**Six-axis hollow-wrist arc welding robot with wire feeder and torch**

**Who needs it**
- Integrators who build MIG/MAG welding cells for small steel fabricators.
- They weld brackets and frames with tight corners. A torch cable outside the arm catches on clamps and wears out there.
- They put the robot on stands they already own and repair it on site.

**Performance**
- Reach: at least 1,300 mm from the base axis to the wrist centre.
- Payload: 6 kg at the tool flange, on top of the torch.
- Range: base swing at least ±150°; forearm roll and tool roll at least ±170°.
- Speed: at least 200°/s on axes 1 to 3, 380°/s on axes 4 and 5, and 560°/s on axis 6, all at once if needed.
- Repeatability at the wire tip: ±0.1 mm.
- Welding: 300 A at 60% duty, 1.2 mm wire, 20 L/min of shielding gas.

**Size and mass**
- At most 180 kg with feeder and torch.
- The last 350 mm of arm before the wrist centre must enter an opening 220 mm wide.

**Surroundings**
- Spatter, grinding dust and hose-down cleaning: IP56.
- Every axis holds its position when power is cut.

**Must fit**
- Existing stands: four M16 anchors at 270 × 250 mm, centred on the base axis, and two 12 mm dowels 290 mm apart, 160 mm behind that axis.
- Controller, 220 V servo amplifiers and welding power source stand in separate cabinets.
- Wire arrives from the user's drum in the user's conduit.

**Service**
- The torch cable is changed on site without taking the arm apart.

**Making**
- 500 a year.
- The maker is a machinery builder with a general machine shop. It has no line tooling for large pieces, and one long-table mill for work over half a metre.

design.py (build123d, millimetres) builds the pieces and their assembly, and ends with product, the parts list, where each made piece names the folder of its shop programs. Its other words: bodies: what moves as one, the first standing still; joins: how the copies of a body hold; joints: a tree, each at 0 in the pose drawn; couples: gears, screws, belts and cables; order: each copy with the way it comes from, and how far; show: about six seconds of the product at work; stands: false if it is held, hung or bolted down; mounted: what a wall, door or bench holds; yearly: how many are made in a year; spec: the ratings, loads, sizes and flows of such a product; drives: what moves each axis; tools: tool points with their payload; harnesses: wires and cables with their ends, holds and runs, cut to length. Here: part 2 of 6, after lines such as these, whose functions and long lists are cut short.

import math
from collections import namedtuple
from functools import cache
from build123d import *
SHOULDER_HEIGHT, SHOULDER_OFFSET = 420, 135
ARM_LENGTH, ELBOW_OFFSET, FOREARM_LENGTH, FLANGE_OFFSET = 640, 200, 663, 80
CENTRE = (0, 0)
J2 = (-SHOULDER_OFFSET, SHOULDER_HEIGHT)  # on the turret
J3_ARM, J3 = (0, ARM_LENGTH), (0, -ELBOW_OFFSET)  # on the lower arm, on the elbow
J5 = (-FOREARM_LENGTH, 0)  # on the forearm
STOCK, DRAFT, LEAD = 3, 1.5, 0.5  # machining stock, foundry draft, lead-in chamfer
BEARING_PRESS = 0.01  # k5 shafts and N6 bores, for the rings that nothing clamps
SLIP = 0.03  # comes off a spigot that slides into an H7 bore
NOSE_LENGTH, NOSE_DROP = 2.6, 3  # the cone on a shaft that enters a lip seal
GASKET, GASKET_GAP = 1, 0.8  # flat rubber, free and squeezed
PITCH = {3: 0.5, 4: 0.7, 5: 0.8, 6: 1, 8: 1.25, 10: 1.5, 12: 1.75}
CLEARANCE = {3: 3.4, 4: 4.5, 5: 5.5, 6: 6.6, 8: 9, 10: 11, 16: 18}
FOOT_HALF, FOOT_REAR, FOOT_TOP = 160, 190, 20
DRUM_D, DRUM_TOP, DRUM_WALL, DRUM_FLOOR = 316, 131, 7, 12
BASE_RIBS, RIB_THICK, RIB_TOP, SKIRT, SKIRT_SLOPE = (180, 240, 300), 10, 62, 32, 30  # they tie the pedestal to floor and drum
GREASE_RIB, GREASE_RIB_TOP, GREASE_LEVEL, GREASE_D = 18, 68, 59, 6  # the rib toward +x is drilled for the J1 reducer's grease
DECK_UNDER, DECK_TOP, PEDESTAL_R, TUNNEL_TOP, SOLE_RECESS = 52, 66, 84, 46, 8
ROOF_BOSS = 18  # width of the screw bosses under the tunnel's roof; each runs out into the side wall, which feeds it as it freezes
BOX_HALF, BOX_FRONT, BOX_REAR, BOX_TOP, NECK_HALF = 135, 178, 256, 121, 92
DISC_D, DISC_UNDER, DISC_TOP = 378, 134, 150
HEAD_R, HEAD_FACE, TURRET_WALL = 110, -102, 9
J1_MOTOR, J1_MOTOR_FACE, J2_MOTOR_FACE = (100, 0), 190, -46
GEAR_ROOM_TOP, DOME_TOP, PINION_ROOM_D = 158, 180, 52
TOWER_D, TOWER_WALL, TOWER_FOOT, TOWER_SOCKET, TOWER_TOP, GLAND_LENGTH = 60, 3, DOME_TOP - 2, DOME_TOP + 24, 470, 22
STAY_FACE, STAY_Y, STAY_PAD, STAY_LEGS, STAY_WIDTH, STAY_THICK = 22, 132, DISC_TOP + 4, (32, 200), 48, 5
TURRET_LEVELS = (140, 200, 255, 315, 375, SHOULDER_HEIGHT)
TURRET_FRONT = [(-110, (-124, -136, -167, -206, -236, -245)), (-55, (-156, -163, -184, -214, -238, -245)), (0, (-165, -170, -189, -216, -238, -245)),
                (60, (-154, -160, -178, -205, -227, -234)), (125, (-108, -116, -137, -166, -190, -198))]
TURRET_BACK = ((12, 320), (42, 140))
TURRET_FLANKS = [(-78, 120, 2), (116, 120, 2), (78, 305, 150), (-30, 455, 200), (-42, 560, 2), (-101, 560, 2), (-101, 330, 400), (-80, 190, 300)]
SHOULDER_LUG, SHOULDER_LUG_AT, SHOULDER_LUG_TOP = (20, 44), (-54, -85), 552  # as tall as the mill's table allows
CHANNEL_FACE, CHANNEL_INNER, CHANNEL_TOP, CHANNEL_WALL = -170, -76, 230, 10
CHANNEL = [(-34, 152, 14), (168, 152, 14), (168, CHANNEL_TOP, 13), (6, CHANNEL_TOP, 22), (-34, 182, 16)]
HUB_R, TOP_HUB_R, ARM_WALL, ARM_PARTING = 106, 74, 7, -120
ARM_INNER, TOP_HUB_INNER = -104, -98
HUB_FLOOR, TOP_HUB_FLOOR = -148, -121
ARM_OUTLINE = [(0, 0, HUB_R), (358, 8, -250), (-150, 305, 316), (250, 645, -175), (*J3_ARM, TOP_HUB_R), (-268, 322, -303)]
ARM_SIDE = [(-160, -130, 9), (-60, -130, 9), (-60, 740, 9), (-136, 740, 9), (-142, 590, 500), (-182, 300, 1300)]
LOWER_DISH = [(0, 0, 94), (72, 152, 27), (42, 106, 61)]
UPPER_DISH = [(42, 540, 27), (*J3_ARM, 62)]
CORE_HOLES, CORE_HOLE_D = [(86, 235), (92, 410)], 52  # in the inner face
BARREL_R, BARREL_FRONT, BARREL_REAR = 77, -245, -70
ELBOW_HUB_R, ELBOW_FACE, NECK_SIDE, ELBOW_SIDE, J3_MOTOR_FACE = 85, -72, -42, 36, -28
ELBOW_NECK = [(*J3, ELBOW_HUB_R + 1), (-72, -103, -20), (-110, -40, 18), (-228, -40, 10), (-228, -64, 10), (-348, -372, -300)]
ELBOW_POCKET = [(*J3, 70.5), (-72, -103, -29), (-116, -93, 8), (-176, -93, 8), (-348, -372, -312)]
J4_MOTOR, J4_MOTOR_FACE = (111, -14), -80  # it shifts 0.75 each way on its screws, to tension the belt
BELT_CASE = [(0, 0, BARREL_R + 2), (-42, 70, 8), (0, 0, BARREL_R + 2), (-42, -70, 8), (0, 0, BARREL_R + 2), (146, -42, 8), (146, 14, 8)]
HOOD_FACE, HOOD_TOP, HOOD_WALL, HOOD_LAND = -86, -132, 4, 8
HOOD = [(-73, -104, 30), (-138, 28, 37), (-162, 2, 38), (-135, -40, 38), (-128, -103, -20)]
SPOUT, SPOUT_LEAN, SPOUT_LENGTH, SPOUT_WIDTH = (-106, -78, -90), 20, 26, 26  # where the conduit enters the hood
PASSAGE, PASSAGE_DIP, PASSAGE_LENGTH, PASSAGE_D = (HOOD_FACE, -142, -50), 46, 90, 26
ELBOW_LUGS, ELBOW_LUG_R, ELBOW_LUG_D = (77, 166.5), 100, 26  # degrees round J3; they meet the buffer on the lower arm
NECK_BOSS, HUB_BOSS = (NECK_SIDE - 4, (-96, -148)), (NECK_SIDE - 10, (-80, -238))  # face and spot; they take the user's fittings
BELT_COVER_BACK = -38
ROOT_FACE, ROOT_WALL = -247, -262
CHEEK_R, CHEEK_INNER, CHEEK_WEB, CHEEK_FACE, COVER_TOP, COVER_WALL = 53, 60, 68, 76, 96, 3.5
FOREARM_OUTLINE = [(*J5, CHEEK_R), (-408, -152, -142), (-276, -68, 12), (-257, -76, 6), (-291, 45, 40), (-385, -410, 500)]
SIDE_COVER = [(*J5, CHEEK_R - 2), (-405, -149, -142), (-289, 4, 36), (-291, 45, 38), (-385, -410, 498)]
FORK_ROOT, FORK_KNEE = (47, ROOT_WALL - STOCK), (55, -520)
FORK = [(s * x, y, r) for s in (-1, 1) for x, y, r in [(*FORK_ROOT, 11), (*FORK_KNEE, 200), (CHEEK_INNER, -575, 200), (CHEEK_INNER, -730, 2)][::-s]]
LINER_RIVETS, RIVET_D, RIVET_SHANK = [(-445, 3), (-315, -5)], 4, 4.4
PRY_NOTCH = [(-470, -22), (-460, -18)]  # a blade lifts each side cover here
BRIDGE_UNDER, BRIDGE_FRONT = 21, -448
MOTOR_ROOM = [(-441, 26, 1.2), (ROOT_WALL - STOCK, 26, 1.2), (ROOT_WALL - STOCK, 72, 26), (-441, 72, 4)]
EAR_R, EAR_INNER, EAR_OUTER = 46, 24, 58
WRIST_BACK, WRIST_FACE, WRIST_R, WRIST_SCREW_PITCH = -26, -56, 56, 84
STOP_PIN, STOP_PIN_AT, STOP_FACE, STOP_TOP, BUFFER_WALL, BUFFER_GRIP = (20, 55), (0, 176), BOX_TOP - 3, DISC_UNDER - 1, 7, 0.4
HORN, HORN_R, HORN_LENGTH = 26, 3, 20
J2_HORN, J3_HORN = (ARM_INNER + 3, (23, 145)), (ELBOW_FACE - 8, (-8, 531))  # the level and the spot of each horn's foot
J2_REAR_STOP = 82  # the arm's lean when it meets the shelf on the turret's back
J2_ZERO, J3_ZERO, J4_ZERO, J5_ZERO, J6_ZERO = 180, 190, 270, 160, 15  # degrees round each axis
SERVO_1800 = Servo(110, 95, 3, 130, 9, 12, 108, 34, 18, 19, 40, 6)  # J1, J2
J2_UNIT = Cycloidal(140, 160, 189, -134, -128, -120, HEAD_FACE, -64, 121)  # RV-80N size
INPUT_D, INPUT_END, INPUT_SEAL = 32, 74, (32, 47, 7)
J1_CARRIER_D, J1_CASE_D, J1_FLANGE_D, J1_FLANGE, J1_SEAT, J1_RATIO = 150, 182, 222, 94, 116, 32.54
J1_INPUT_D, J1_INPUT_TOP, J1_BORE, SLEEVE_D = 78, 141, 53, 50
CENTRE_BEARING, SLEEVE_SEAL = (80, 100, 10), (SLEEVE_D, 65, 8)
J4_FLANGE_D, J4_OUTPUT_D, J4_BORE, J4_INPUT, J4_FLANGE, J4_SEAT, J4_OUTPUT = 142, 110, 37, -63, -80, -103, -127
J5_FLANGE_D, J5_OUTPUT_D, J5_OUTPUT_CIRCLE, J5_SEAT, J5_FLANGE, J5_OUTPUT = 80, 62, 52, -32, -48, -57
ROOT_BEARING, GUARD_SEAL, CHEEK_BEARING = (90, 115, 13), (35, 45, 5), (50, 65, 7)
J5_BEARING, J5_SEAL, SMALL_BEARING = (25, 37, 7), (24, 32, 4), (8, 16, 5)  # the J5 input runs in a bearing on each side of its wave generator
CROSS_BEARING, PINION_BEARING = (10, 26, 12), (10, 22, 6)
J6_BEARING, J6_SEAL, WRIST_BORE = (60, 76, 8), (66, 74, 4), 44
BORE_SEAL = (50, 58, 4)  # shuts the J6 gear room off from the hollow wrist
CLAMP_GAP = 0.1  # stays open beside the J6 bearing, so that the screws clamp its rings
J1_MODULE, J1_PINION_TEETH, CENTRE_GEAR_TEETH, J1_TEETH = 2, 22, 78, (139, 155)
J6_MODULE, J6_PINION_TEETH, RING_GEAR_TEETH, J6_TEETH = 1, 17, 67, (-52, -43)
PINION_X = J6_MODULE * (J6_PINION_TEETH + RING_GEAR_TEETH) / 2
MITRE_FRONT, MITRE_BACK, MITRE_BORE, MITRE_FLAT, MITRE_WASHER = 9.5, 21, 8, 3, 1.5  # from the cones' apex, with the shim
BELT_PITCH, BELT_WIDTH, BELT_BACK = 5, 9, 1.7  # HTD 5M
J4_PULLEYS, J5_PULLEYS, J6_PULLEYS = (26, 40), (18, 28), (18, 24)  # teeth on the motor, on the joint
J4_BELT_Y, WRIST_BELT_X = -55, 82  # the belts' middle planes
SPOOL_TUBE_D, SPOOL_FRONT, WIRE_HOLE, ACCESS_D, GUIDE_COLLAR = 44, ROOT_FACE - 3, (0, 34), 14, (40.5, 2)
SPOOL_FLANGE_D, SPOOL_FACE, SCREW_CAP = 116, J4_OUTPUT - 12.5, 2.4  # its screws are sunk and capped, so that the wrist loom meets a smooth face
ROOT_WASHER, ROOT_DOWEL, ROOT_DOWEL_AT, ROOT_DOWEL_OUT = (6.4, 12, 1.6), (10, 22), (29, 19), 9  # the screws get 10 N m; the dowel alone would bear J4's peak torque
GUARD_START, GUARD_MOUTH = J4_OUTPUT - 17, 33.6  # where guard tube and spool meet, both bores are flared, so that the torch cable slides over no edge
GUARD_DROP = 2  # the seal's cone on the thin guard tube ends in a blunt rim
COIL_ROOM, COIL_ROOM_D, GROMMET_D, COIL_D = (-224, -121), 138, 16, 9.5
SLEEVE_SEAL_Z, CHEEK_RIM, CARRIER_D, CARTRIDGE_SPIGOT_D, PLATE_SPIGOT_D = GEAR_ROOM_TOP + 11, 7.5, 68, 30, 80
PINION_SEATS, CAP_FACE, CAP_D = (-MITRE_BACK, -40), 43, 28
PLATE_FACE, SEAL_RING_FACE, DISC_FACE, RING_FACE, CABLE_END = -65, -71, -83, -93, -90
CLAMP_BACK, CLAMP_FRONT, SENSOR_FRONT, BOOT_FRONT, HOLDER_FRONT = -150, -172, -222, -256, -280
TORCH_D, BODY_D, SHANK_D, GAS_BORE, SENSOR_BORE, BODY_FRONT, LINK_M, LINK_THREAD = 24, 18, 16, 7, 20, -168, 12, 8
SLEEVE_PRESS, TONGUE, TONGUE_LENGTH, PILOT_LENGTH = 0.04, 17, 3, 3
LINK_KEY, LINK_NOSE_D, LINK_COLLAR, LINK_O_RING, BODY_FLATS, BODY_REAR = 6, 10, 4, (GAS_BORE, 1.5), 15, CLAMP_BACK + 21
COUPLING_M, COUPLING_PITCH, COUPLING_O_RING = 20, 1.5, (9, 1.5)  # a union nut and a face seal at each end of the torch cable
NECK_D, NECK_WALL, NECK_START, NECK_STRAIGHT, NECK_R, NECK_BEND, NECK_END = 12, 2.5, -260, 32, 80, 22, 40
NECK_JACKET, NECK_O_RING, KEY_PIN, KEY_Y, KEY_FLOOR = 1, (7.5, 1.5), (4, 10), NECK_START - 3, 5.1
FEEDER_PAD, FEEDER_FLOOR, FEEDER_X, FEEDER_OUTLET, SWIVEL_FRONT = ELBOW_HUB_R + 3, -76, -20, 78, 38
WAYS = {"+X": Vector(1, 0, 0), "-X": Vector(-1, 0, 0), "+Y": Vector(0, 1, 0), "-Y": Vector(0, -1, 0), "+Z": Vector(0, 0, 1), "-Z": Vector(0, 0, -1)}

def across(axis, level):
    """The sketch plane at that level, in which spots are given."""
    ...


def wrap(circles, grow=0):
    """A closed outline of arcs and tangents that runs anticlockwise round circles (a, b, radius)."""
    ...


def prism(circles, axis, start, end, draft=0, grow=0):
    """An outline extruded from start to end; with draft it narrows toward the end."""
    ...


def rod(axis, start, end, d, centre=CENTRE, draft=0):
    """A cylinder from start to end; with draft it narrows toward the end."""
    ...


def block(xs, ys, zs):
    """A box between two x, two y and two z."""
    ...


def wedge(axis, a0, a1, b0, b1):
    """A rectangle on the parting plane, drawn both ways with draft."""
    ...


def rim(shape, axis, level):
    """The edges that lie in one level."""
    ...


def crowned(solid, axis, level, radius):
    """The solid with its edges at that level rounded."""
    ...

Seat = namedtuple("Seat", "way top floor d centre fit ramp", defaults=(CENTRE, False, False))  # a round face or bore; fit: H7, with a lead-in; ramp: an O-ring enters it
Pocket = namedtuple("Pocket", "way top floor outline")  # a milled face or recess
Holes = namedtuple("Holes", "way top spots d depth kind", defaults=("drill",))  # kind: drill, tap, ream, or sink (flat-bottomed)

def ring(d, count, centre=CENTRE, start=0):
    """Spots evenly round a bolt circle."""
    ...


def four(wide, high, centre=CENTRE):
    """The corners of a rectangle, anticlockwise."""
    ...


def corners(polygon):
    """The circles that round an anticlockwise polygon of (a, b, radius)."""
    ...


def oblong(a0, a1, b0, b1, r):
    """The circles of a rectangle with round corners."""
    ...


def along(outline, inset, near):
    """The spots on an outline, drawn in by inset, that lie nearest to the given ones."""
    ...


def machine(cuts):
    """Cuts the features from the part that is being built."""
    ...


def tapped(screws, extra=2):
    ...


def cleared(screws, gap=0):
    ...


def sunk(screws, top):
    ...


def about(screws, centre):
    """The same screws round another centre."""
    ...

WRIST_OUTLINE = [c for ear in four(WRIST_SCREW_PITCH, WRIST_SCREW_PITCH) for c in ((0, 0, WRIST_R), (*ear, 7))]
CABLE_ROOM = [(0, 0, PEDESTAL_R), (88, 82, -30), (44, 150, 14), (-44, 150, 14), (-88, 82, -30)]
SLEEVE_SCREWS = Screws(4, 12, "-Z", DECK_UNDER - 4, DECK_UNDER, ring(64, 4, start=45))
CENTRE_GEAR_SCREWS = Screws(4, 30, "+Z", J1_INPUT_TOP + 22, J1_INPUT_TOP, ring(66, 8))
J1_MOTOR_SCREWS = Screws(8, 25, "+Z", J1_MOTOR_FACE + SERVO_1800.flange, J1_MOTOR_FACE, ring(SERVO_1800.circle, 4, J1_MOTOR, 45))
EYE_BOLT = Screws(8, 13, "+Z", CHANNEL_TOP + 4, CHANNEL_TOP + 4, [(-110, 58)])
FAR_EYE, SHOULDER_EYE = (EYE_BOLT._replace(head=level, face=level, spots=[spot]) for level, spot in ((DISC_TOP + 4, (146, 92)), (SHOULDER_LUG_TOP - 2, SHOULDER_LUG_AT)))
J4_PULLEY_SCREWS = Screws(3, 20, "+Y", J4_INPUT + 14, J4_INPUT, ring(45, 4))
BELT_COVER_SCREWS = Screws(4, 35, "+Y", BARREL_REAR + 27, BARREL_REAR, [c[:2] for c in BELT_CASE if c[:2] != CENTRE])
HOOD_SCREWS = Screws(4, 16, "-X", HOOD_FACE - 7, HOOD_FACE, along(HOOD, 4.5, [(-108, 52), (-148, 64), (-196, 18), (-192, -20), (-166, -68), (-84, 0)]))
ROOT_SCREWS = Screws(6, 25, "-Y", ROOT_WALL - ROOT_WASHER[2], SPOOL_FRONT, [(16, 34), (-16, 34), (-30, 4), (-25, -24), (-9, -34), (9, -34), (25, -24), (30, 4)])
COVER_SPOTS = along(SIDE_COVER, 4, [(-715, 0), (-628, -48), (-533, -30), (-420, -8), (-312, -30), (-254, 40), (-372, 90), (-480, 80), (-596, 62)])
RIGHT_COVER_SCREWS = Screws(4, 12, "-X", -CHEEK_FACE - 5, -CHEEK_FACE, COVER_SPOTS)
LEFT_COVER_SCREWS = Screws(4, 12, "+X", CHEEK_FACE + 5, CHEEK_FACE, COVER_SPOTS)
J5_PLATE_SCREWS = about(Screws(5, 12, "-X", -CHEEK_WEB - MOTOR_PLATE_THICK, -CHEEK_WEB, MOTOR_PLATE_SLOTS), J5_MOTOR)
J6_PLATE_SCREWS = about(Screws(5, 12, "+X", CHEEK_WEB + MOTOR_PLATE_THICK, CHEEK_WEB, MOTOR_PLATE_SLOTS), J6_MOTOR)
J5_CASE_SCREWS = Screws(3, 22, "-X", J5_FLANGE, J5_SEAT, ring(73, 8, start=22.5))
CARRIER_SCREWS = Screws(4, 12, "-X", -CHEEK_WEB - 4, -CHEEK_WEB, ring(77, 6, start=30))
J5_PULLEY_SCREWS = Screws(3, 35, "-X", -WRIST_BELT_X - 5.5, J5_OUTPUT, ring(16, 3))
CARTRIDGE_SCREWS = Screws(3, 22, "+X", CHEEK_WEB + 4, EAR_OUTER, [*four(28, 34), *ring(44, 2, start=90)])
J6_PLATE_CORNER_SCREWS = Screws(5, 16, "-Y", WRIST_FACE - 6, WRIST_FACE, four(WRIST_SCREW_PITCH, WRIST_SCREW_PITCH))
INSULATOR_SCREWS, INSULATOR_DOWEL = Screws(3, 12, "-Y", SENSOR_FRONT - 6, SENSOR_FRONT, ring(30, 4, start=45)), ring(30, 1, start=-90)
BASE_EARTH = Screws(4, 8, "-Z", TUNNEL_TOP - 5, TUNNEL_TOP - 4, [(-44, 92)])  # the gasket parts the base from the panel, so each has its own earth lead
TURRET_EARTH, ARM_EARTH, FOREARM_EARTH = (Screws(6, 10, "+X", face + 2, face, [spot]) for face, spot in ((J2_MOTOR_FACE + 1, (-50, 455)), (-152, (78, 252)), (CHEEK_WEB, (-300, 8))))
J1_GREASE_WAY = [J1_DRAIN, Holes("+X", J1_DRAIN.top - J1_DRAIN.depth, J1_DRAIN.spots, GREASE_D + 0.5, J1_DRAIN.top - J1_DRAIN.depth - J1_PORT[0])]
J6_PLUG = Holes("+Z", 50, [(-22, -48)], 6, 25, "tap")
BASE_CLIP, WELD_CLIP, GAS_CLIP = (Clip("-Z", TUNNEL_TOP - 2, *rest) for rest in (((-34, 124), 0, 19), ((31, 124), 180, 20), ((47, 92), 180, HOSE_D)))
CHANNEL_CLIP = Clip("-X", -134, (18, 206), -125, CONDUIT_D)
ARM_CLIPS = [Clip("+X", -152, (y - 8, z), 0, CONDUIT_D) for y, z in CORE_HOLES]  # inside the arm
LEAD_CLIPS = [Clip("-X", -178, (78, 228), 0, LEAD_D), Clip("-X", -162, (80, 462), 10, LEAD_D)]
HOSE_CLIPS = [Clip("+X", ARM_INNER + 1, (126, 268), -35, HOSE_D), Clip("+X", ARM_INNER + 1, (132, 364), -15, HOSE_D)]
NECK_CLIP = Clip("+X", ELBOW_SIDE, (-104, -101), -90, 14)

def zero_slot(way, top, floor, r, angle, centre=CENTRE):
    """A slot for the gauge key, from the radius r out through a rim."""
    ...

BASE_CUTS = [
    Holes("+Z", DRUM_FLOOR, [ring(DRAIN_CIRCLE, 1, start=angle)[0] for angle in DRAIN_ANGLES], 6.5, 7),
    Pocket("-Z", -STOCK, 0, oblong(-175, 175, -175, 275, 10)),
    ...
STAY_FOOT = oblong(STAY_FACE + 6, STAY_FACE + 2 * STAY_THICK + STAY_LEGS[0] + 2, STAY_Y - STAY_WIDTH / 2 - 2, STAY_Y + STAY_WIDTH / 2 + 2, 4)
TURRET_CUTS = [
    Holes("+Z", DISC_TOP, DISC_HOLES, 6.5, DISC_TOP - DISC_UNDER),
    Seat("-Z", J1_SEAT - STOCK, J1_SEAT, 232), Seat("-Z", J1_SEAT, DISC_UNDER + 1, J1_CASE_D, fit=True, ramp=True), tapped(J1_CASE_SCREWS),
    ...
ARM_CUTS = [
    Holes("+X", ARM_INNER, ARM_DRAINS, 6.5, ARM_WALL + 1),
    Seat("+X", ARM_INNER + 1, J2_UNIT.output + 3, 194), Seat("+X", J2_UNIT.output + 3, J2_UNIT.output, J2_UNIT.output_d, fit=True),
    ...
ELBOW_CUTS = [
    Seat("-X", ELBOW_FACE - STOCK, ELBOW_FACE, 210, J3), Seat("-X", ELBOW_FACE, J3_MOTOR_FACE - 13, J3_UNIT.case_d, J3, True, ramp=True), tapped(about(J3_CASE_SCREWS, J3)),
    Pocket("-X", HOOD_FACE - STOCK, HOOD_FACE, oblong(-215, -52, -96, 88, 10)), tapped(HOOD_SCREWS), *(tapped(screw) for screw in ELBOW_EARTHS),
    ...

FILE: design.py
FOREARM_CUTS = [
    *(cut for way, s in (("-X", -1), ("+X", 1)) for cut in (
        Pocket(way, s * (CHEEK_FACE + STOCK), s * CHEEK_FACE, oblong(-730, -232, -68, 104, 10)),
        Pocket(way, s * CHEEK_FACE, s * CHEEK_WEB, [(a, b, r - CHEEK_RIM) for a, b, r in SIDE_COVER]),
        Pocket(way, s * CHEEK_FACE, s * (CHEEK_FACE - 4), [(*spot, 3) for spot in along(SIDE_COVER, -2, PRY_NOTCH)]),
        Holes(way, s * CHEEK_FACE, COVER_SPOTS[:1], 4 - PITCH[4], CHEEK_FACE - CHEEK_INNER + 1), Holes(way, s * CHEEK_WEB, LINER_RIVETS, RIVET_D, CHEEK_WEB - FORK_ROOT[0]))),
    tapped(FOREARM_EARTH),
    Seat("-X", -CHEEK_WEB, 1 - CHEEK_INNER, CARRIER_D, J5, True), tapped(about(CARRIER_SCREWS, J5)), tapped(RIGHT_COVER_SCREWS), tapped(J5_PLATE_SCREWS),
    Seat("+X", CHEEK_WEB, CHEEK_INNER - 1, CHEEK_BEARING[1], J5, True),  # this outer ring floats: the reducer alone places the wrist along J5
    tapped(LEFT_COVER_SCREWS), tapped(J6_PLATE_SCREWS), zero_slot("+X", CHEEK_FACE, CHEEK_INNER - 0.5, CHEEK_R - 4, J5_ZERO, J5),
    Seat("+Y", ROOT_FACE + 5, ROOT_FACE, 162), Seat("+Y", ROOT_FACE, SPOOL_FRONT, ROOT_BEARING[0], fit=True), Seat("+Y", SPOOL_FRONT, ROOT_WALL - 6, J4_BORE),
    Seat("+Y", SPOOL_FRONT, SPOOL_FRONT - GUIDE_COLLAR[1], GUIDE_COLLAR[0] + 0.5), zero_slot("+Y", ROOT_FACE, ROOT_FACE - 8, BARREL_R - 8, J4_ZERO),
    Holes("+Y", SPOOL_FRONT, ROOT_SCREWS.spots, CLEARANCE[6], 22), Holes("+Y", SPOOL_FRONT, [WIRE_HOLE], GROMMET_D, 18),
    Holes("+Y", SPOOL_FRONT, [ROOT_DOWEL_AT], ROOT_DOWEL[0], ROOT_DOWEL_OUT + 0.5, "ream")]
# Spot faces for the root screws' washers; the upper two are reached through the motor room's front wall
ROOT_SEATS = [Holes("-Y", top, spots, ACCESS_D, ROOT_WALL - top, "sink") for top, spots in ((BRIDGE_FRONT, ROOT_SCREWS.spots[:2]), (ROOT_WALL - 2 * STOCK, ROOT_SCREWS.spots[2:]))]
GEAR_FLOOR = J6_TEETH[1] + 1
WRIST_CUTS = [
    Seat("-Y", WRIST_FACE - 4, WRIST_FACE, 140), Seat("-Y", WRIST_FACE, WRIST_FACE + 3, PLATE_SPIGOT_D, fit=True), Seat("-Y", WRIST_FACE, GEAR_FLOOR, 72),
    Seat("-Y", WRIST_FACE, WRIST_BACK + 1, WRIST_BORE), Seat("-Y", GEAR_FLOOR, GEAR_FLOOR + BORE_SEAL[2], BORE_SEAL[1], fit=True), Seat("-Y", GEAR_FLOOR, GEAR_FLOOR + 6, BORE_SEAL[0] + 2),
    Seat("-Y", WRIST_FACE, PINION_SEATS[1], PINION_BEARING[1] + 2, (PINION_X, 0)),
    Seat("-Y", PINION_SEATS[1], PINION_SEATS[1] + PINION_BEARING[2], PINION_BEARING[1] - BEARING_PRESS, (PINION_X, 0), True), Holes("-Y", PINION_SEATS[1] + PINION_BEARING[2], [(PINION_X, 0)], 19, 8),
    tapped(J6_PLATE_CORNER_SCREWS),
    Seat("-X", -EAR_OUTER - 4, -EAR_OUTER, 124), Seat("-X", -EAR_OUTER, J5_SEAT, J5_FLANGE_D, fit=True), tapped(J5_CASE_SCREWS, 4.5),
    Seat("-X", J5_SEAT, J5_SEAT + SMALL_BEARING[2], SMALL_BEARING[1] - BEARING_PRESS, fit=True), Holes("-X", J5_SEAT + SMALL_BEARING[2], [CENTRE], 13, 1, "sink"),
    Seat("+X", EAR_OUTER + 4, EAR_OUTER, 124), Seat("+X", EAR_OUTER, PINION_X + 4, CARTRIDGE_SPIGOT_D, fit=True), tapped(CARTRIDGE_SCREWS, 1.5),
    zero_slot("+X", EAR_OUTER, EAR_OUTER - 8, EAR_R - 5, J5_ZERO - 90),
    Seat("+Y", EAR_R + 1, CAP_FACE, CAP_D + 2, (PINION_X, 0)), Seat("+Y", CAP_FACE, CAP_FACE - 5, CAP_D, (PINION_X, 0), True), Seat("+Y", CAP_FACE, PINION_SEATS[0], CAP_D, (PINION_X, 0)),
    Seat("+Y", PINION_SEATS[0], PINION_SEATS[0] - PINION_BEARING[2], PINION_BEARING[1] - BEARING_PRESS, (PINION_X, 0), True),
    Holes("+Z", WRIST_R, J6_PLUG.spots, 10, WRIST_R - J6_PLUG.top, "sink"), J6_PLUG]
HOOD_CUTS = [Pocket("+X", HOOD_FACE + 2, HOOD_FACE - GASKET_GAP, oblong(-214, -34, -116, 80, 10)), sunk(HOOD_SCREWS, HOOD_TOP), cleared(HOOD_SCREWS, GASKET_GAP)]
BELT_COVER_CUTS = [
    Pocket("-Y", BARREL_REAR - 2, BARREL_REAR + GASKET_GAP, oblong(-92, 168, -92, 92, 10)), Seat("+Y", BELT_COVER_BACK + 7, BELT_COVER_BACK + 5, 62),
    Seat("+Y", BELT_COVER_BACK + 5, BELT_COVER_BACK, GUARD_SEAL[1], fit=True), Seat("+Y", BELT_COVER_BACK, BELT_COVER_BACK - 5, 39),
    sunk(BELT_COVER_SCREWS, BELT_COVER_BACK), cleared(BELT_COVER_SCREWS, GASKET_GAP)]


def cover_cuts(screws):
    s = 1 if screws.way == "+X" else -1
    return [Pocket("-X" if s > 0 else "+X", s * (CHEEK_FACE - 2), s * (CHEEK_FACE + GASKET_GAP), oblong(-728, -238, -66, 102, 10)), sunk(screws, s * COVER_TOP), cleared(screws, GASKET_GAP)]


# ================================================================ the skin: each link's outer body
@cache
def base_skin():
    r = DRUM_D / 2
    foot = oblong(-FOOT_HALF, FOOT_HALF, -FOOT_HALF, FOOT_REAR, 8)
    with BuildPart() as skin:
        with BuildSketch(Plane.XZ) as drum:
            Polygon((0, -STOCK), (2 * r, -STOCK), (2 * r, FOOT_TOP), (r, FOOT_TOP), (r - 2.5, DRUM_TOP), (0, DRUM_TOP), align=None)
            fillet([v for v in drum.vertices() if abs(v.X - r) < 0.01], 8)
        revolve(axis=Axis.Z)
        add(prism(foot, "Z", -STOCK, DRUM_TOP + 1, 1.1), mode=Mode.INTERSECT)
        add(crowned(prism(oblong(-NECK_HALF, NECK_HALF, 100, BOX_FRONT + 20, 8), "Z", -STOCK, BOX_TOP - 2, DRAFT), "Z", BOX_TOP - 2, 4))
        add(crowned(prism(oblong(-BOX_HALF, BOX_HALF, BOX_FRONT, BOX_REAR + STOCK + 2, 7), "Z", -STOCK, BOX_TOP, 1.1), "Z", BOX_TOP, 3))
    return skin.part


def upright(wall=0):
    """The turret's upright, lofted across x; with wall, the room inside it."""
    sections, r, nape = [], HEAD_R - wall, math.radians(20)
    for x, front in TURRET_FRONT:
        nose = [Vector(x, y + wall, z) for y, z in zip(front, TURRET_LEVELS)]
        centre = nose[-1] + Vector(0, r, 0)
        back = [centre + Vector(0, math.cos(nape), math.sin(nape)) * r, *(Vector(x, y - wall, z) for y, z in TURRET_BACK)]
        sections.append(Wire([Edge.make_spline(nose, [WAYS["+Z"], WAYS["+Z"]]), Edge.make_three_point_arc(nose[-1], centre + Vector(0, 0, r), back[0]),
                              Edge.make_spline(back, [Vector(0, math.sin(nape), -math.cos(nape)), Vector(0, 0.1, -1)]), Edge.make_line(back[-1], nose[0])]))
    return Solid.make_loft(sections)


def turret_hollow(wall):
    """The room behind the upright's flank, between its front and its back."""
    flank = [(x + wall if x < -70 else 130, z, r) for x, z, r in TURRET_FLANKS if x < -70 or r < 10]
    return upright(wall) & prism(corners(flank), "Y", -300, 100)


def standing(x0, x1, y0, y1, top):
    """A drafted block that stands on the turret's parting."""
    return Solid.extrude_taper(Face(Wire.make_polygon([(x, y, DISC_UNDER) for x, y in ((x0, y0), (x1, y0), (x1, y1), (x0, y1))])), (0, 0, top - DISC_UNDER), DRAFT)


def channel_side(top):
    """The block in which the channel lies, up to that height."""
    return standing(CHANNEL_FACE - 50, CHANNEL_INNER + 2, -52, 188, top)


@cache
def turret_skin():
    with BuildPart() as skin:
        add(upright())
        add(prism(corners(TURRET_FLANKS), "Y", -300, 100), mode=Mode.INTERSECT)
        add(crowned(rod("Z", DISC_UNDER, DISC_TOP, DISC_D, draft=DRAFT), "Z", DISC_TOP, 3))
        fillet([e for e in rim(skin.part, "Z", DISC_TOP) if e.geom_type != GeomType.CIRCLE and (e @ 0.5).X < 50 and (e @ 0.5).Y < 0], 6)  # the upright's foot
        add(rod("X", -90, HEAD_FACE - STOCK, 2 * HEAD_R - 8, J2))
        add(prism(oblong(-17, 17, -187, -168, 4), "Z", DISC_UNDER, BOX_TOP + 3, 3))  # stop lug
        add(prism(corners(CHANNEL), "X", CHANNEL_INNER + 5, CHANNEL_FACE - STOCK) & channel_side(CHANNEL_TOP + 5))
        add(block((CHANNEL_FACE + 1, 0), (-30, 164), (DISC_TOP - 1, DISC_TOP + 10)) & channel_side(CHANNEL_TOP + 5) & rod("Z", 0, CHANNEL_TOP, DISC_D - 10))  # the channel's plinth
    return skin.part


@cache
def arm_skin():
    with BuildPart() as skin:
        add(prism(ARM_OUTLINE, "X", ARM_PARTING, -190, DRAFT))
        add(prism(corners(ARM_SIDE), "Y", -200, 250), mode=Mode.INTERSECT)
        fillet([e for e in skin.edges() if max((e @ 0).X, (e @ 1).X) < ARM_PARTING - 1 and not (e.geom_type == GeomType.LINE and abs((e % 0).Y) > 0.999)], 9)
        add(crowned(prism(ARM_OUTLINE, "X", ARM_PARTING, ARM_INNER, DRAFT), "X", ARM_INNER, 4))
        add(crowned(rod("X", ARM_PARTING, TOP_HUB_INNER, 2 * TOP_HUB_R - 2, J3_ARM, DRAFT), "X", TOP_HUB_INNER, 2))
    return skin.part


@cache
def elbow_skin():
    back = BARREL_REAR + 2 * STOCK
    with BuildPart() as skin:
        for d, front in ((2 * BARREL_R, BARREL_FRONT + 2), (2 * BARREL_R - 8, BARREL_FRONT - 5.5)):
            add(rod("Y", BARREL_FRONT - 10, back + 5, d) & wedge("X", front, back, -100, 100))
        add(prism(BELT_CASE, "Y", J4_MOTOR_FACE - 10, back + 5) & wedge("X", J4_MOTOR_FACE - 2 * STOCK, back, -100, 100))
        add(crowned(prism(ELBOW_NECK, "X", 0, NECK_SIDE, DRAFT), "X", NECK_SIDE, 8))
        add(crowned(prism(ELBOW_NECK, "X", 0, ELBOW_SIDE - 1, DRAFT), "X", ELBOW_SIDE - 1, 3))
        add(rod("X", 0, ELBOW_FACE - STOCK, 2 * ELBOW_HUB_R - 2, J3, DRAFT))
        add(prism(HOOD, "X", 0, HOOD_FACE - STOCK, 5, 9) & wedge("X", BARREL_FRONT, back, -84, 76))
    return skin.part


@cache
def forearm_skin():
    side = CHEEK_FACE + STOCK
    chin = [(0, 0, BARREL_R - 1), (side - 9, -30, 10), (side - 9, 120, 10), (9 - side, 120, 10), (9 - side, -30, 10)]
    with BuildPart() as skin:
        for way in (1, -1):
            add(prism(FOREARM_OUTLINE, "X", 0, way * side, 1.1))
        add(block((-100, 100), (-400, -200), (-100, 0)) - prism(chin, "Y", -410, -190), mode=Mode.SUBTRACT)
        add(rod("Y", ROOT_FACE + 10, ROOT_WALL - 5, 2 * BARREL_R) & wedge("X", ROOT_WALL, ROOT_FACE + 4, -100, 100))
    return skin.part


@cache
def fork_room():
    """The gap between the forearm's cheeks, which runs on under the motors to the root."""
    return (prism(corners(FORK), "Z", -110, 110) & prism(FOREARM_OUTLINE, "X", -70, 70, grow=6)) - prism(oblong(BRIDGE_FRONT, -200, BRIDGE_UNDER, 140, 8), "X", -70, 70)


@cache
def wrist_skin():
    side = EAR_OUTER + STOCK
    ear = [(0, 0, EAR_R), (-38, 34, 8), (-39, 0, 8), (-38, -34, 8)]
    with BuildPart() as skin:
        add(prism(WRIST_OUTLINE, "Y", WRIST_FACE - 10, 0) & wedge("Z", -80, 80, WRIST_FACE - STOCK, WRIST_BACK))
        for x0, x1 in ((EAR_INNER - 1, side), (-side, 1 - EAR_INNER)):
            add(prism(ear, "X", x0 - 5, x1 + 5) & wedge("Z", x0, x1, -80, 80))
    return skin.part


def spout():
    """The plane of the hood's mouth; its z points out along the conduit."""
    return Plane(SPOUT, x_dir=(1, 0, 0), z_dir=(0, math.sin(math.radians(SPOUT_LEAN)), -math.cos(math.radians(SPOUT_LEAN))))


# ================================================================ castings: the moulded body, the cored room, the machined piece
def boss(way, start, end, d, spot):
    """A cast boss that is d across at its top."""
    return rod(way, start, end, d + 2 * abs(end - start) * math.tan(math.radians(3)), spot, 3)

@cache
def base_body():
    with BuildPart() as body:
        add(base_skin())
        add(crowned(rod("Z", DRUM_TOP, DRUM_FLOOR, DRUM_D - 2 * DRUM_WALL - 5, draft=DRAFT), "Z", DRUM_FLOOR, 6), mode=Mode.SUBTRACT)
        add(boss("Z", 0, DECK_TOP + 6, 2 * PEDESTAL_R + 16, CENTRE))
        add(crowned(prism(CABLE_ROOM, "Z", 0, TUNNEL_TOP + 8, 15, 24), "Z", TUNNEL_TOP + 8, 4))
        add(rod("Z", DRUM_FLOOR - 1, TUNNEL_TOP, 2 * (PEDESTAL_R + SKIRT), draft=SKIRT_SLOPE))
        for angle, thick, top in [(0, GREASE_RIB, GREASE_RIB_TOP), *((angle, RIB_THICK, RIB_TOP) for angle in BASE_RIBS)]:
            add(Rot(0, 0, angle) * prism(oblong(PEDESTAL_R, DRUM_D / 2 - 4, -thick / 2 - 1, thick / 2 + 1, 3), "Z", DRUM_FLOOR - 2, top, DRAFT))
    return body.part


@cache
def base_room():
    with BuildPart() as room:
        add(prism(CABLE_ROOM, "Z", -STOCK - 1, TUNNEL_TOP, DRAFT))
        add(crowned(rod("Z", 0, DECK_UNDER - 2, 2 * PEDESTAL_R - 8), "Z", DECK_UNDER - 2, 3))
        add(prism(oblong(-50, 50, 12, TUNNEL_TOP - 1, 6), "Y", 150, BOX_FRONT + 20))
        add(prism(oblong(9 - BOX_HALF, BOX_HALF - 9, 8, BOX_TOP - 8, 6), "Y", BOX_FRONT + 9, BOX_REAR - 12))
        add(prism(oblong(18 - BOX_HALF, BOX_HALF - 18, 16, BOX_TOP - 16, 8), "Y", BOX_REAR - 13, BOX_REAR + 8))
        for level, (x, y) in (BASE_CLIP[1:3], WELD_CLIP[1:3], GAS_CLIP[1:3], (BASE_EARTH.face, *BASE_EARTH.spots)):
            add(prism([(end, y, ROOF_BOSS / 2) for end in (x, math.copysign(PEDESTAL_R, x))], "Z", level - 2, TUNNEL_TOP + 1, -3), mode=Mode.SUBTRACT)
        add([prism(oblong(*sides, TUNNEL_TOP + 10, BOX_TOP - 24, 6), "Y", 160, BOX_FRONT + 20) for sides in ((-80, -24), (24, 80))])
        add(rod("Z", TUNNEL_TOP + 20, BOX_TOP, 44, STOP_PIN_AT), mode=Mode.SUBTRACT)
        add([boss("Z", -STOCK - 1, 5.5, 22, spot) for spot in BASE_CUTS[0].spots])
    return room.part


def make_base():
    with BuildPart() as base:
        add(base_body())
        add(base_room(), mode=Mode.SUBTRACT)
        machine(BASE_CUTS + J1_GREASE_WAY)
    return base.part


@cache
def turret_body():
    hollow = turret_hollow(TURRET_WALL) + block((J2_MOTOR_FACE + 4, 130), (-100, 60), (0, 600))
    hollow -= [rod("X", -110, J2_MOTOR_FACE + STOCK, 2 * HEAD_R - 6, J2, DRAFT), block((-200, 200), (-300, 200), (-1, DISC_TOP))]
    foot, (y, z) = J2_HORN
    shelf = corners([(y + HORN / 2 + BUFFER_WALL + down, z + out, 4) for down, out in ((0, -50), (60, -50), (80, -18), (14, 18), (0, 18))])
    with BuildPart() as body:
        add(turret_skin())
        add(hollow, mode=Mode.SUBTRACT)
        add(boss("Z", DISC_UNDER, J1_SEAT - STOCK, J1_FLANGE_D + 2, CENTRE))
        add(crowned(boss("Z", DISC_TOP, GEAR_ROOM_TOP + 12, 192, CENTRE), "Z", GEAR_ROOM_TOP + 12, 8))
        add(crowned(boss("Z", DISC_TOP, DOME_TOP, 118, CENTRE), "Z", DOME_TOP, 5))
        add([boss("Z", DISC_TOP, J1_MOTOR_FACE + STOCK, d, spot) for d, spot in [(112, J1_MOTOR), *((24, s) for s in J1_MOTOR_SCREWS.spots)]])
        add([boss("Z", eye.face - 6, eye.face + 2, 24, eye.spots[0]) for eye in (EYE_BOLT, FAR_EYE)])
        add(prism([(*corner, 3) for corner in four(*(size - 6 for size in SHOULDER_LUG), SHOULDER_LUG_AT)], "Z", SHOULDER_HEIGHT + 78, SHOULDER_LUG_TOP, DRAFT, 1))
        add(prism(STAY_FOOT, "Z", DISC_TOP, STAY_PAD + 2, 5))
        add(boss("Z", DOME_TOP, TOWER_SOCKET, TOWER_D + 12, CENTRE))
        add(Pos(0, *J2) * Rot(-J2_REAR_STOP, 0, 0) * prism(shelf, "X", foot + 1, foot + HORN_LENGTH + 3))
    return body.part


@cache
def channel_room():
    with BuildPart() as room:
        add(prism(corners(CHANNEL), "X", CHANNEL_INNER - 8, CHANNEL_FACE - 5, grow=-CHANNEL_WALL))
        add(prism(oblong(-50, 10, 183, 250, 5), "X", -122, CHANNEL_FACE - 5))  # the conduit's mouth
        add(prism([(*CHANNEL_CLIP.spot, 9), (CHANNEL_CLIP.spot[0] + 4, CHANNEL_TOP - CHANNEL_WALL, 9)], "X", CHANNEL_INNER, CHANNEL_CLIP.level - 2), mode=Mode.SUBTRACT)
        add(prism(oblong(102, 156, 164, 250, 6), "X", -132, CHANNEL_INNER + 4))  # the cables' way in
    return room.part


@cache
def gear_room():
    with BuildPart() as room:
        add(crowned(rod("Z", J1_SEAT - 5, GEAR_ROOM_TOP - 2, J1_CASE_D - 2 * STOCK), "Z", GEAR_ROOM_TOP - 2, 3))
        add(rod("Z", J1_SEAT, GEAR_ROOM_TOP + 8, 90))
        add(rod("Z", J1_SEAT, TOWER_SOCKET + 2, TOWER_D - 2 * STOCK))
        add(rod("Z", J1_TEETH[0] + 1, J1_MOTOR_FACE + 5, PINION_ROOM_D - 2 * STOCK, J1_MOTOR))
    return room.part


@cache
def head_room():
    return rod("X", HEAD_FACE - 5, J2_MOTOR_FACE - 16, J2_UNIT.case_d - 2 * STOCK, J2, DRAFT) + rod("X", HEAD_FACE, J2_MOTOR_FACE + 30, INPUT_D + 4, J2, DRAFT)


def make_turret():
    with BuildPart() as turret:
        add(turret_body())
        add([channel_room(), gear_room(), head_room()], mode=Mode.SUBTRACT)
        machine(TURRET_CUTS)
    return turret.part


def horn_outline(spot=CENTRE):
    return [(*corner, HORN_R) for corner in four(HORN - 2 * HORN_R, HORN - 2 * HORN_R, spot)]


@cache
def arm_body():
    with BuildPart() as body:
        add(arm_skin())
        for foot, spot in (J2_HORN, J3_HORN):
            add([prism(horn_outline(spot), "X", ARM_PARTING, end, DRAFT, BUFFER_WALL + 1) for end in (foot, ARM_PARTING - 6)])
            add(prism(horn_outline(spot), "X", foot, foot + HORN_LENGTH, 1.1, 0.2))
        add([boss("X", ARM_INNER - 2, clip.level + 2, 18, clip.spot) for clip in HOSE_CLIPS])
        add([boss("X", clip.level + 8, clip.level - 2, 18, clip.spot) for clip in LEAD_CLIPS])
    return body.part


@cache
def arm_room():
    floor = ARM_INNER - ARM_WALL
    with BuildPart() as room:
        add(prism(ARM_OUTLINE, "X", floor, -190, DRAFT, -ARM_WALL) & prism(corners(ARM_SIDE), "Y", -200, 250, grow=-ARM_WALL))
        add([Pos(0, *hub) * Rot(lean, 0, 0) * block((-200, -100), (-150, 150), (-150, solid)) for hub, lean, solid in ((CENTRE, -25, 85), (J3_ARM, -157, 62))], mode=Mode.SUBTRACT)
        add([prism(dish, "X", -186, floor - 0.5, 2) for dish in (LOWER_DISH, UPPER_DISH)])
        add([boss("X", -100, HUB_FLOOR - 2, 2 * HUB_R + 5, CENTRE), boss("X", -100, TOP_HUB_FLOOR - 2, 2 * TOP_HUB_R + 5, J3_ARM)], mode=Mode.SUBTRACT)
        add([rod("X", clip.level + 2, -180, 18, clip.spot) for clip in ARM_CLIPS], mode=Mode.SUBTRACT)
        add(rod("X", ARM_EARTH.face + 2, -180, 20, *ARM_EARTH.spots), mode=Mode.SUBTRACT)
        add([prism(horn_outline(spot), "X", ARM_INNER, floor - 10, 3, 2 * BUFFER_WALL) for _, spot in (J2_HORN, J3_HORN)], mode=Mode.SUBTRACT)
        add([rod("X", floor - 2, ARM_INNER + 2, CORE_HOLE_D, spot) for spot in CORE_HOLES])
        add(crowned(rod("X", ARM_INNER + 2, J2_UNIT.output + 2 * STOCK, 188), "X", J2_UNIT.output + 2 * STOCK, 3))
    return room.part


def make_lower_arm():
    with BuildPart() as arm:
        add(arm_body())
        add(arm_room(), mode=Mode.SUBTRACT)
        machine(ARM_CUTS)
    return arm.part


def passage(d, beyond=0):
    """The slanted way for the J3 and J4 leads, from under the hood into the elbow's neck."""
    way = Vector(math.cos(math.radians(PASSAGE_DIP)), 0, -math.sin(math.radians(PASSAGE_DIP)))
    return Solid.make_cylinder(d / 2, PASSAGE_LENGTH + 2 * beyond, Plane(Vector(PASSAGE) - way * beyond, z_dir=way))


@cache
def elbow_body():
    rib = [across("X", x) * wrap([(PASSAGE[1], z, r), (*PASSAGE[1:], r + 6)]) for x, z, r in ((HOOD_FACE + 2, -58, 19), (J3_MOTOR_FACE - 2, -113, 21))]  # round the passage
    with BuildPart() as body:
        add(elbow_skin())
        add(boss("X", 0, ELBOW_SIDE + 2, 2 * ELBOW_HUB_R - 7, J3))
        add(Solid.make_loft(rib, ruled=True))
        add([prism(oblong(70, FEEDER_PAD + 4, -ELBOW_OFFSET - 23, 23 - ELBOW_OFFSET, 5), "X", 0, x, DRAFT) for x in (FEEDER_X - 36, FEEDER_X + 36)])
        for angle in ELBOW_LUGS:
            lug = [(*ring(2 * r, 1, J3, angle)[0], ELBOW_LUG_D / 2 + flare) for r, flare in ((ELBOW_LUG_R, 2), (ELBOW_HUB_R - 20, 5))]
            add([prism(lug, "X", 0, end, DRAFT) for end in (ELBOW_FACE + 0.5, 4)])
        add([crowned(rod("X", 0, face - 2, 17, spot, 1.1), "X", face - 2, 2) for face, spot in (NECK_BOSS, HUB_BOSS)])
        add(crowned(prism(ELBOW_POCKET, "X", ELBOW_SIDE + 3, J3_MOTOR_FACE + 2, 1.1), "X", J3_MOTOR_FACE + 2, 0.6), mode=Mode.SUBTRACT)
        add(boss("X", J3_MOTOR_FACE, NECK_CLIP.level + 2, 18, NECK_CLIP.spot))
    return body.part


@cache
def elbow_room():
    with BuildPart() as room:
        add(rod("Y", *COIL_ROOM, COIL_ROOM_D))
        fillet(room.edges().filter_by(GeomType.CIRCLE), 3)
        add([rod("Y", COIL_ROOM[1], BARREL_REAR + 8, 112), rod("Y", COIL_ROOM[0], BARREL_FRONT - 6, 101)])
        add(passage(PASSAGE_D, 16) & block((HOOD_FACE - 5, -4), (-200, 0), (-200, 0)))
    return room.part


def make_elbow_housing():
    with BuildPart() as elbow:
        add(elbow_body())
        add(elbow_room(), mode=Mode.SUBTRACT)
        machine(ELBOW_CUTS)
    return elbow.part


def shell(outline, way, rim_level, top, wall, edge, draft, screws):
    """A cast cover: a drafted tray with a round edge, stock on its rim and a boss at each screw."""
    s = 1 if top > rim_level else -1
    with BuildPart() as cover:
        add(crowned(prism(outline, way, rim_level - 2 * s, top, draft), way, top, edge))
        room = crowned(prism(outline, way, rim_level - 2 * s, top - wall * s, draft, -wall), way, top - wall * s, edge - wall)
        add(room - [boss(way, top, rim_level - 3 * s, 12, spot) for spot in screws.spots], mode=Mode.SUBTRACT)
    return cover.part


def spout_slots(start, end, grow=0):
    """The outlines of the conduit's slot and of the groove for its bush's rib. Both are open toward the housing, so the hood goes on over the laid conduit."""
    mouth, half = spout(), SPOUT_WIDTH / 2 + grow
    return [[(*tuple(mouth.from_local_coords((0, a, b)))[1:], r) for a, b, r in outline] for outline in (oblong(-half, half, start, end, 4.5), oblong(-half - 3, half + 3, -21, -12, 4.4))]


def hood_foot():
    """Where the hood is solid: round the conduit, and where it overhangs the housing."""
    return spout() * block((-40, 40), (-60, 60), (-SPOUT_LENGTH, 60)) + block((HOOD_TOP - 5, HOOD_FACE + 5), (BARREL_REAR - HOOD_LAND, 0), (-90, 0))


@cache
def hood_body():
    mouth = spout()
    with BuildPart() as body:
        add(shell(HOOD, "X", HOOD_FACE, HOOD_TOP, HOOD_WALL, 26, 5, HOOD_SCREWS))
        add(crowned(prism(HOOD, "X", HOOD_FACE + 2, HOOD_TOP + 2, 5, -2), "X", HOOD_TOP + 2, 24) & hood_foot())
        split(bisect_by=mouth.rotated((0, -2, 0)), keep=Keep.BOTTOM)
    return body.part


SPOUT_FLOOR = SPOUT[0] - SPOUT_WIDTH / 2
SPOUT_CUTS = [Pocket("+X", HOOD_FACE, SPOUT_FLOOR, outline) for outline in spout_slots(-SPOUT_LENGTH - 8, 6)]


def make_hood():
    with BuildPart() as hood:
        add(hood_body())
        machine(HOOD_CUTS + SPOUT_CUTS)
    return hood.part


@cache
def belt_cover_body():
    with BuildPart() as body:
        add(shell(BELT_CASE, "Y", BARREL_REAR, BELT_COVER_BACK, HOOD_WALL, 6, DRAFT, BELT_COVER_SCREWS))
        add(boss("Y", BELT_COVER_BACK - 1, BELT_COVER_BACK + 7, 56, CENTRE))
    return body.part


def make_belt_cover():
    with BuildPart() as cover:
        add(belt_cover_body())
        machine(BELT_COVER_CUTS)
    return cover.part


@cache
def forearm_body():
    with BuildPart() as body:
        add(forearm_skin())
        for s in (1, -1):
            add(prism(SIDE_COVER, "X", s * (CHEEK_FACE + 4), s * (CHEEK_WEB + 2), 3, -CHEEK_RIM - 2), mode=Mode.SUBTRACT)
    return body.part


@cache
def forearm_room():
    return fork_room() + prism(corners(MOTOR_ROOM), "X", -CHEEK_WEB - 3, CHEEK_WEB + 3)


def make_forearm():
    with BuildPart() as forearm:
        add(forearm_body())
        add(forearm_room(), mode=Mode.SUBTRACT)
        machine(FOREARM_CUTS + ROOT_SEATS)
    return forearm.part


@cache
def left_cover_body():
    return shell(SIDE_COVER, "X", CHEEK_FACE, COVER_TOP, COVER_WALL, 14, 5, LEFT_COVER_SCREWS)


@cache
def make_left_cover():
    with BuildPart() as cover:
        add(left_cover_body())
        machine(cover_cuts(LEFT_COVER_SCREWS))
    return cover.part


def make_right_cover():
    left = make_left_cover()
    with BuildPart() as cover:
        mirror(left, about=Plane.YZ)
    return cover.part


def wrist_room():
    return rod("Y", WRIST_FACE - 5, WRIST_BACK + 2, WRIST_BORE - 2 * STOCK)


def make_wrist_body():
    with BuildPart() as wrist:
        add(wrist_skin())
        add(wrist_room(), mode=Mode.SUBTRACT)
        machine(WRIST_CUTS)
    return wrist.part


# ================================================================ turned pieces
# From start upward along the axis: steps (diameter, end) outside and inside; a third size makes the step a cone.
Round = namedtuple("Round", "axis start outside inside", defaults=((),))


def tip_d(module, teeth):
    return module * (teeth + 2)


def pulley_d(teeth):
    return round(teeth * BELT_PITCH / math.pi - 1.14, 2)


def pulley_blank(teeth):
    return pulley_d(teeth) + 0.4


def seal_nose(d, end, drop=NOSE_DROP):
    """The steps of a shaft that ends in a cone, over which a seal's lip is pushed."""
    return [(d, end - NOSE_LENGTH), (d, end, d - drop)]


SLEEVE = Round("Z", SLEEVE_SCREWS.head, [(76, DECK_UNDER), *seal_nose(SLEEVE_D - SLIP, TOWER_FOOT + 2)], [(44, TOWER_FOOT + 2)])
CENTRE_GEAR = Round("Z", J1_TEETH[0], [(tip_d(J1_MODULE, CENTRE_GEAR_TEETH), J1_TEETH[1]), (85, GEAR_ROOM_TOP), (CENTRE_BEARING[0] + BEARING_PRESS, GEAR_ROOM_TOP + 10)],
                    [(J1_INPUT_D, J1_INPUT_TOP), (J1_BORE, CENTRE_GEAR_SCREWS.head), (74.5, GEAR_ROOM_TOP + 10)])
PINION_WASHER_Z = J1_MOTOR_FACE - SERVO_1800.shaft_long - 1
J1_PINION = Round("Z", J1_TEETH[0] - 0.5, [(tip_d(J1_MODULE, J1_PINION_TEETH), J1_TEETH[1] + 1), (32, J1_MOTOR_FACE - 4)],
                  [(26, PINION_WASHER_Z), (SERVO_1800.shaft, J1_MOTOR_FACE - 4)])
SPOOL = Round("Y", SPOOL_FRONT, [(ROOT_BEARING[0] - SLIP, SPOOL_FRONT + 5, ROOT_BEARING[0] + BEARING_PRESS), (ROOT_BEARING[0] + BEARING_PRESS, SPOOL_FRONT + 20),
                                 (SPOOL_TUBE_D, SPOOL_FACE), (SPOOL_FLANGE_D, J4_OUTPUT), (60 - SLIP, J4_OUTPUT + 3)],
              [(32, GUARD_START - 6), (32, GUARD_START, GUARD_MOUTH), (GUARD_SEAL[0], J4_OUTPUT + 3)])
GUARD_TUBE = Round("Y", GUARD_START, [(GUARD_SEAL[0] + 0.08, J4_OUTPUT + 3), (GUARD_SEAL[0] + 0.08, J4_OUTPUT + 5, GUARD_SEAL[0]), *seal_nose(GUARD_SEAL[0], BELT_COVER_BACK + 8, GUARD_DROP)],
                   [(GUARD_MOUTH, GUARD_START + 8, 31), (31, BELT_COVER_BACK + 8)])
CABLE_GUIDE = Round("Y", BRIDGE_FRONT + 3, [(J4_BORE - 0.15, SPOOL_FRONT - GUIDE_COLLAR[1]), (GUIDE_COLLAR[0], SPOOL_FRONT)],
                    [(35, BRIDGE_FRONT + 11, 31), (31, SPOOL_FRONT)])  # the torch cable slides in it; its collar is shut in between forearm and spool
J4_PULLEY = Round("Y", J4_INPUT - 2, [(pulley_d(J4_PULLEYS[1]) - 5, J4_BELT_Y - 6), (pulley_blank(J4_PULLEYS[1]), J4_PULLEY_SCREWS.head)], [(52, J4_INPUT), (J4_BORE, J4_PULLEY_SCREWS.head)])
J5_PULLEY = Round("X", J5_PULLEY_SCREWS.head, [(pulley_blank(J5_PULLEYS[1]), 5.5 - WRIST_BELT_X), (28, CARRIER_SCREWS.head), (J5_BEARING[0] + BEARING_PRESS, CARRIER_SCREWS.head + J5_BEARING[2]),
                                               *seal_nose(J5_SEAL[0], J5_OUTPUT), (SMALL_BEARING[0] - 0.01, J5_SEAT + SMALL_BEARING[2])])
J5_SEAL_X = CARRIER_SCREWS.head + J5_BEARING[2] + 1
CARRIER = Round("X", CARRIER_SCREWS.head, [(86, -CHEEK_WEB), (CARRIER_D - SLIP, J5_OUTPUT + 2)],
                [(J5_BEARING[1], CARRIER_SCREWS.head + J5_BEARING[2]), (J5_SEAL[1], J5_SEAL_X + J5_SEAL[2]), (29, J5_OUTPUT), (J5_OUTPUT_D, J5_OUTPUT + 2)])
MITRE_X, CARTRIDGE_END = PINION_X + MITRE_BACK, CHEEK_FACE + 0.5
CARTRIDGE = Round("X", EAR_OUTER - 2.5, [(CARTRIDGE_SPIGOT_D - SLIP, EAR_OUTER), (CHEEK_BEARING[0] + BEARING_PRESS, CHEEK_WEB), (54, CARTRIDGE_SCREWS.head), (34, CARTRIDGE_END)],
                  [(CROSS_BEARING[1] + 1, MITRE_X - 0.5, CROSS_BEARING[1] - BEARING_PRESS), (CROSS_BEARING[1] - BEARING_PRESS, MITRE_X + CROSS_BEARING[2]), (22, CARTRIDGE_END)])
PULLEY_SHAFT = Round("X", PINION_X + MITRE_FRONT + 0.5, [(MITRE_BORE - SLIP, MITRE_X + 0.2), (CROSS_BEARING[0], MITRE_X + CROSS_BEARING[2]), (13, WRIST_BELT_X - 5),
                                                         (pulley_blank(J6_PULLEYS[1]), WRIST_BELT_X + 5.5)])
J6_PINION = Round("Y", J6_TEETH[0] - 0.5, [(tip_d(J6_MODULE, J6_PINION_TEETH), GEAR_FLOOR), (13, PINION_SEATS[1]), (PINION_BEARING[0], PINION_SEATS[0] - 0.2), (MITRE_BORE - SLIP, -MITRE_FRONT - 0.5)])
SPACER_END = PINION_SEATS[0] - PINION_SEATS[1] - PINION_BEARING[2]
PINION_SPACER = Round("Z", PINION_BEARING[2], [(13, SPACER_END)], [(PINION_BEARING[0] + 0.1, SPACER_END)])  # it leads the mitre screw's force past the balls
RING_GEAR = Round("Y", PLATE_FACE + CLAMP_GAP, [(J6_BEARING[0], PLATE_FACE + 8), (64, J6_TEETH[0]), (tip_d(J6_MODULE, RING_GEAR_TEETH), J6_TEETH[1]), *seal_nose(BORE_SEAL[0], GEAR_FLOOR + 5)],
                  [(46.5, PLATE_FACE + 3), (WRIST_BORE, GEAR_FLOOR + 5)])
TOOL_FLANGE = Round("Y", -FLANGE_OFFSET, [*seal_nose(J6_SEAL[0], PLATE_FACE), (46.5 - SLIP, PLATE_FACE + 2)], [(WRIST_BORE, PLATE_FACE + 2)])
SEAL_RING = Round("Y", SEAL_RING_FACE, [(92, PLATE_FACE)], [(J6_SEAL[1], SEAL_RING_FACE + J6_SEAL[2]), (70, PLATE_FACE)])
INSULATING_DISC = Round("Y", DISC_FACE - PILOT_LENGTH, [(WRIST_BORE - SLIP, DISC_FACE), (J6_SEAL[0], -FLANGE_OFFSET), (WRIST_BORE - SLIP, PILOT_LENGTH - FLANGE_OFFSET)],
                        [(40, PILOT_LENGTH - FLANGE_OFFSET)])
TORCH_BRACKET = Round("Y", CLAMP_FRONT, [(J6_SEAL[0], DISC_FACE)], [(TORCH_D, CLAMP_BACK), (WRIST_BORE, DISC_FACE)])
BODY_INSULATOR = Round("Y", BODY_FRONT - 1, [(TORCH_D - SLIP, CLAMP_BACK + 3.5)], [(BODY_D, CLAMP_BACK + 3.5)])
NECK_INSULATOR = Round("Y", BOOT_FRONT, [(TORCH_D, INSULATOR_SCREWS.head), (36, SENSOR_FRONT), (TORCH_D - SLIP, SENSOR_FRONT + 6)], [(SHANK_D, SENSOR_FRONT), (SENSOR_BORE, SENSOR_FRONT + 6)])
BODY_THREAD, HOLDER_THREAD = (Holes(way, level, [CENTRE], LINK_M, LINK_THREAD + 1, "tap") for way, level in (("-Y", BODY_FRONT), ("+Y", SENSOR_FRONT)))
LINK_DRILL, LINK_DRILL_DEPTH = LINK_M - PITCH[LINK_M], LINK_THREAD + 5
LINK_SEALS = [(level + way * LINK_DRILL_DEPTH, -way) for level, way in ((SENSOR_FRONT, -1), (BODY_FRONT, 1))]  # each hole's floor, and the way that it faces
TORCH_BODY = Round("Y", BODY_FRONT, [(BODY_D + SLEEVE_PRESS, CLAMP_BACK + 3), (17.5, BODY_REAR - 9), (COUPLING_M, BODY_REAR)],
                   [(LINK_DRILL, BODY_FRONT + LINK_DRILL_DEPTH), (GAS_BORE, BODY_REAR)])

NECK_HOLDER = Round("Y", HOLDER_FRONT, [(30, BOOT_FRONT), (TORCH_D - 1, BOOT_FRONT + TONGUE_LENGTH - 0.2), (SHANK_D + SLEEVE_PRESS, SENSOR_FRONT)],
                    [(NECK_D + SLIP, NECK_START), (NECK_O_RING[0] + 2.2 * NECK_O_RING[1], NECK_START + 0.8 * NECK_O_RING[1]), (GAS_BORE, SENSOR_FRONT - LINK_DRILL_DEPTH), (LINK_DRILL, SENSOR_FRONT)])
BOOT_REAR, BOOT_CUFF = SENSOR_FRONT - 0.5, 22.6  # the cuff is stretched 5% over the neck's insulator
BOOT = Round("Y", BOOT_FRONT, [(28, BOOT_FRONT + 3), (28, SENSOR_FRONT - 12, 39.4), (39.4, BOOT_REAR, 39.8)],
             [(BOOT_CUFF, BOOT_FRONT + 8, BOOT_CUFF + 0.2), (BOOT_CUFF + 0.2, SENSOR_FRONT - 11, 36.6), (36.6, BOOT_REAR, 37)])
BOOT_RIBS, BOOT_RIB_R = [(29.5 + 2.9 * k, BOOT_FRONT + 7 + 5 * k) for k in range(4)], 1.3  # diameter and level of each rib's middle
# Silicone covers over the live joints; each is stretched 2 to 4% over what it grips
JOINT_SLEEVE = Round("Y", CLAMP_BACK + 0.5, [(34, BODY_REAR + 9)], [(30, BODY_REAR + 9)])  # on the nut's corners; pushed back over the cable's grip while the nut is turned
SWIVEL_COVER = Round("Y", SWIVEL_FRONT + 8, [(38, FEEDER_OUTLET - 6.5), (27.7, FEEDER_OUTLET - 0.5)], [(33, FEEDER_OUTLET - 8), (25.4, FEEDER_OUTLET - 0.5)])  # it leaves the plug's nut free
HOLDER_COVER = Round("Y", HOLDER_FRONT - 4, [(38, BOOT_FRONT - 2.5), (33, BOOT_FRONT + 2)],
                     [(NECK_D + 2 * NECK_JACKET + 0.2, HOLDER_FRONT), (35, BOOT_FRONT - 4.5), (29, BOOT_FRONT + 2)])  # wide over the neck screw's head and the key pin
TIP_HOLDER = Round("Z", -6, [(15, 6), (10, 9), (12, 18), (9, 38)], [(NECK_D + 0.1, 0), (5, 38)])

CENTRE_GEAR_CUTS = [Holes("-Z", J1_INPUT_TOP, CENTRE_GEAR_SCREWS.spots, CLEARANCE[4], CENTRE_GEAR_SCREWS.head - J1_INPUT_TOP)]
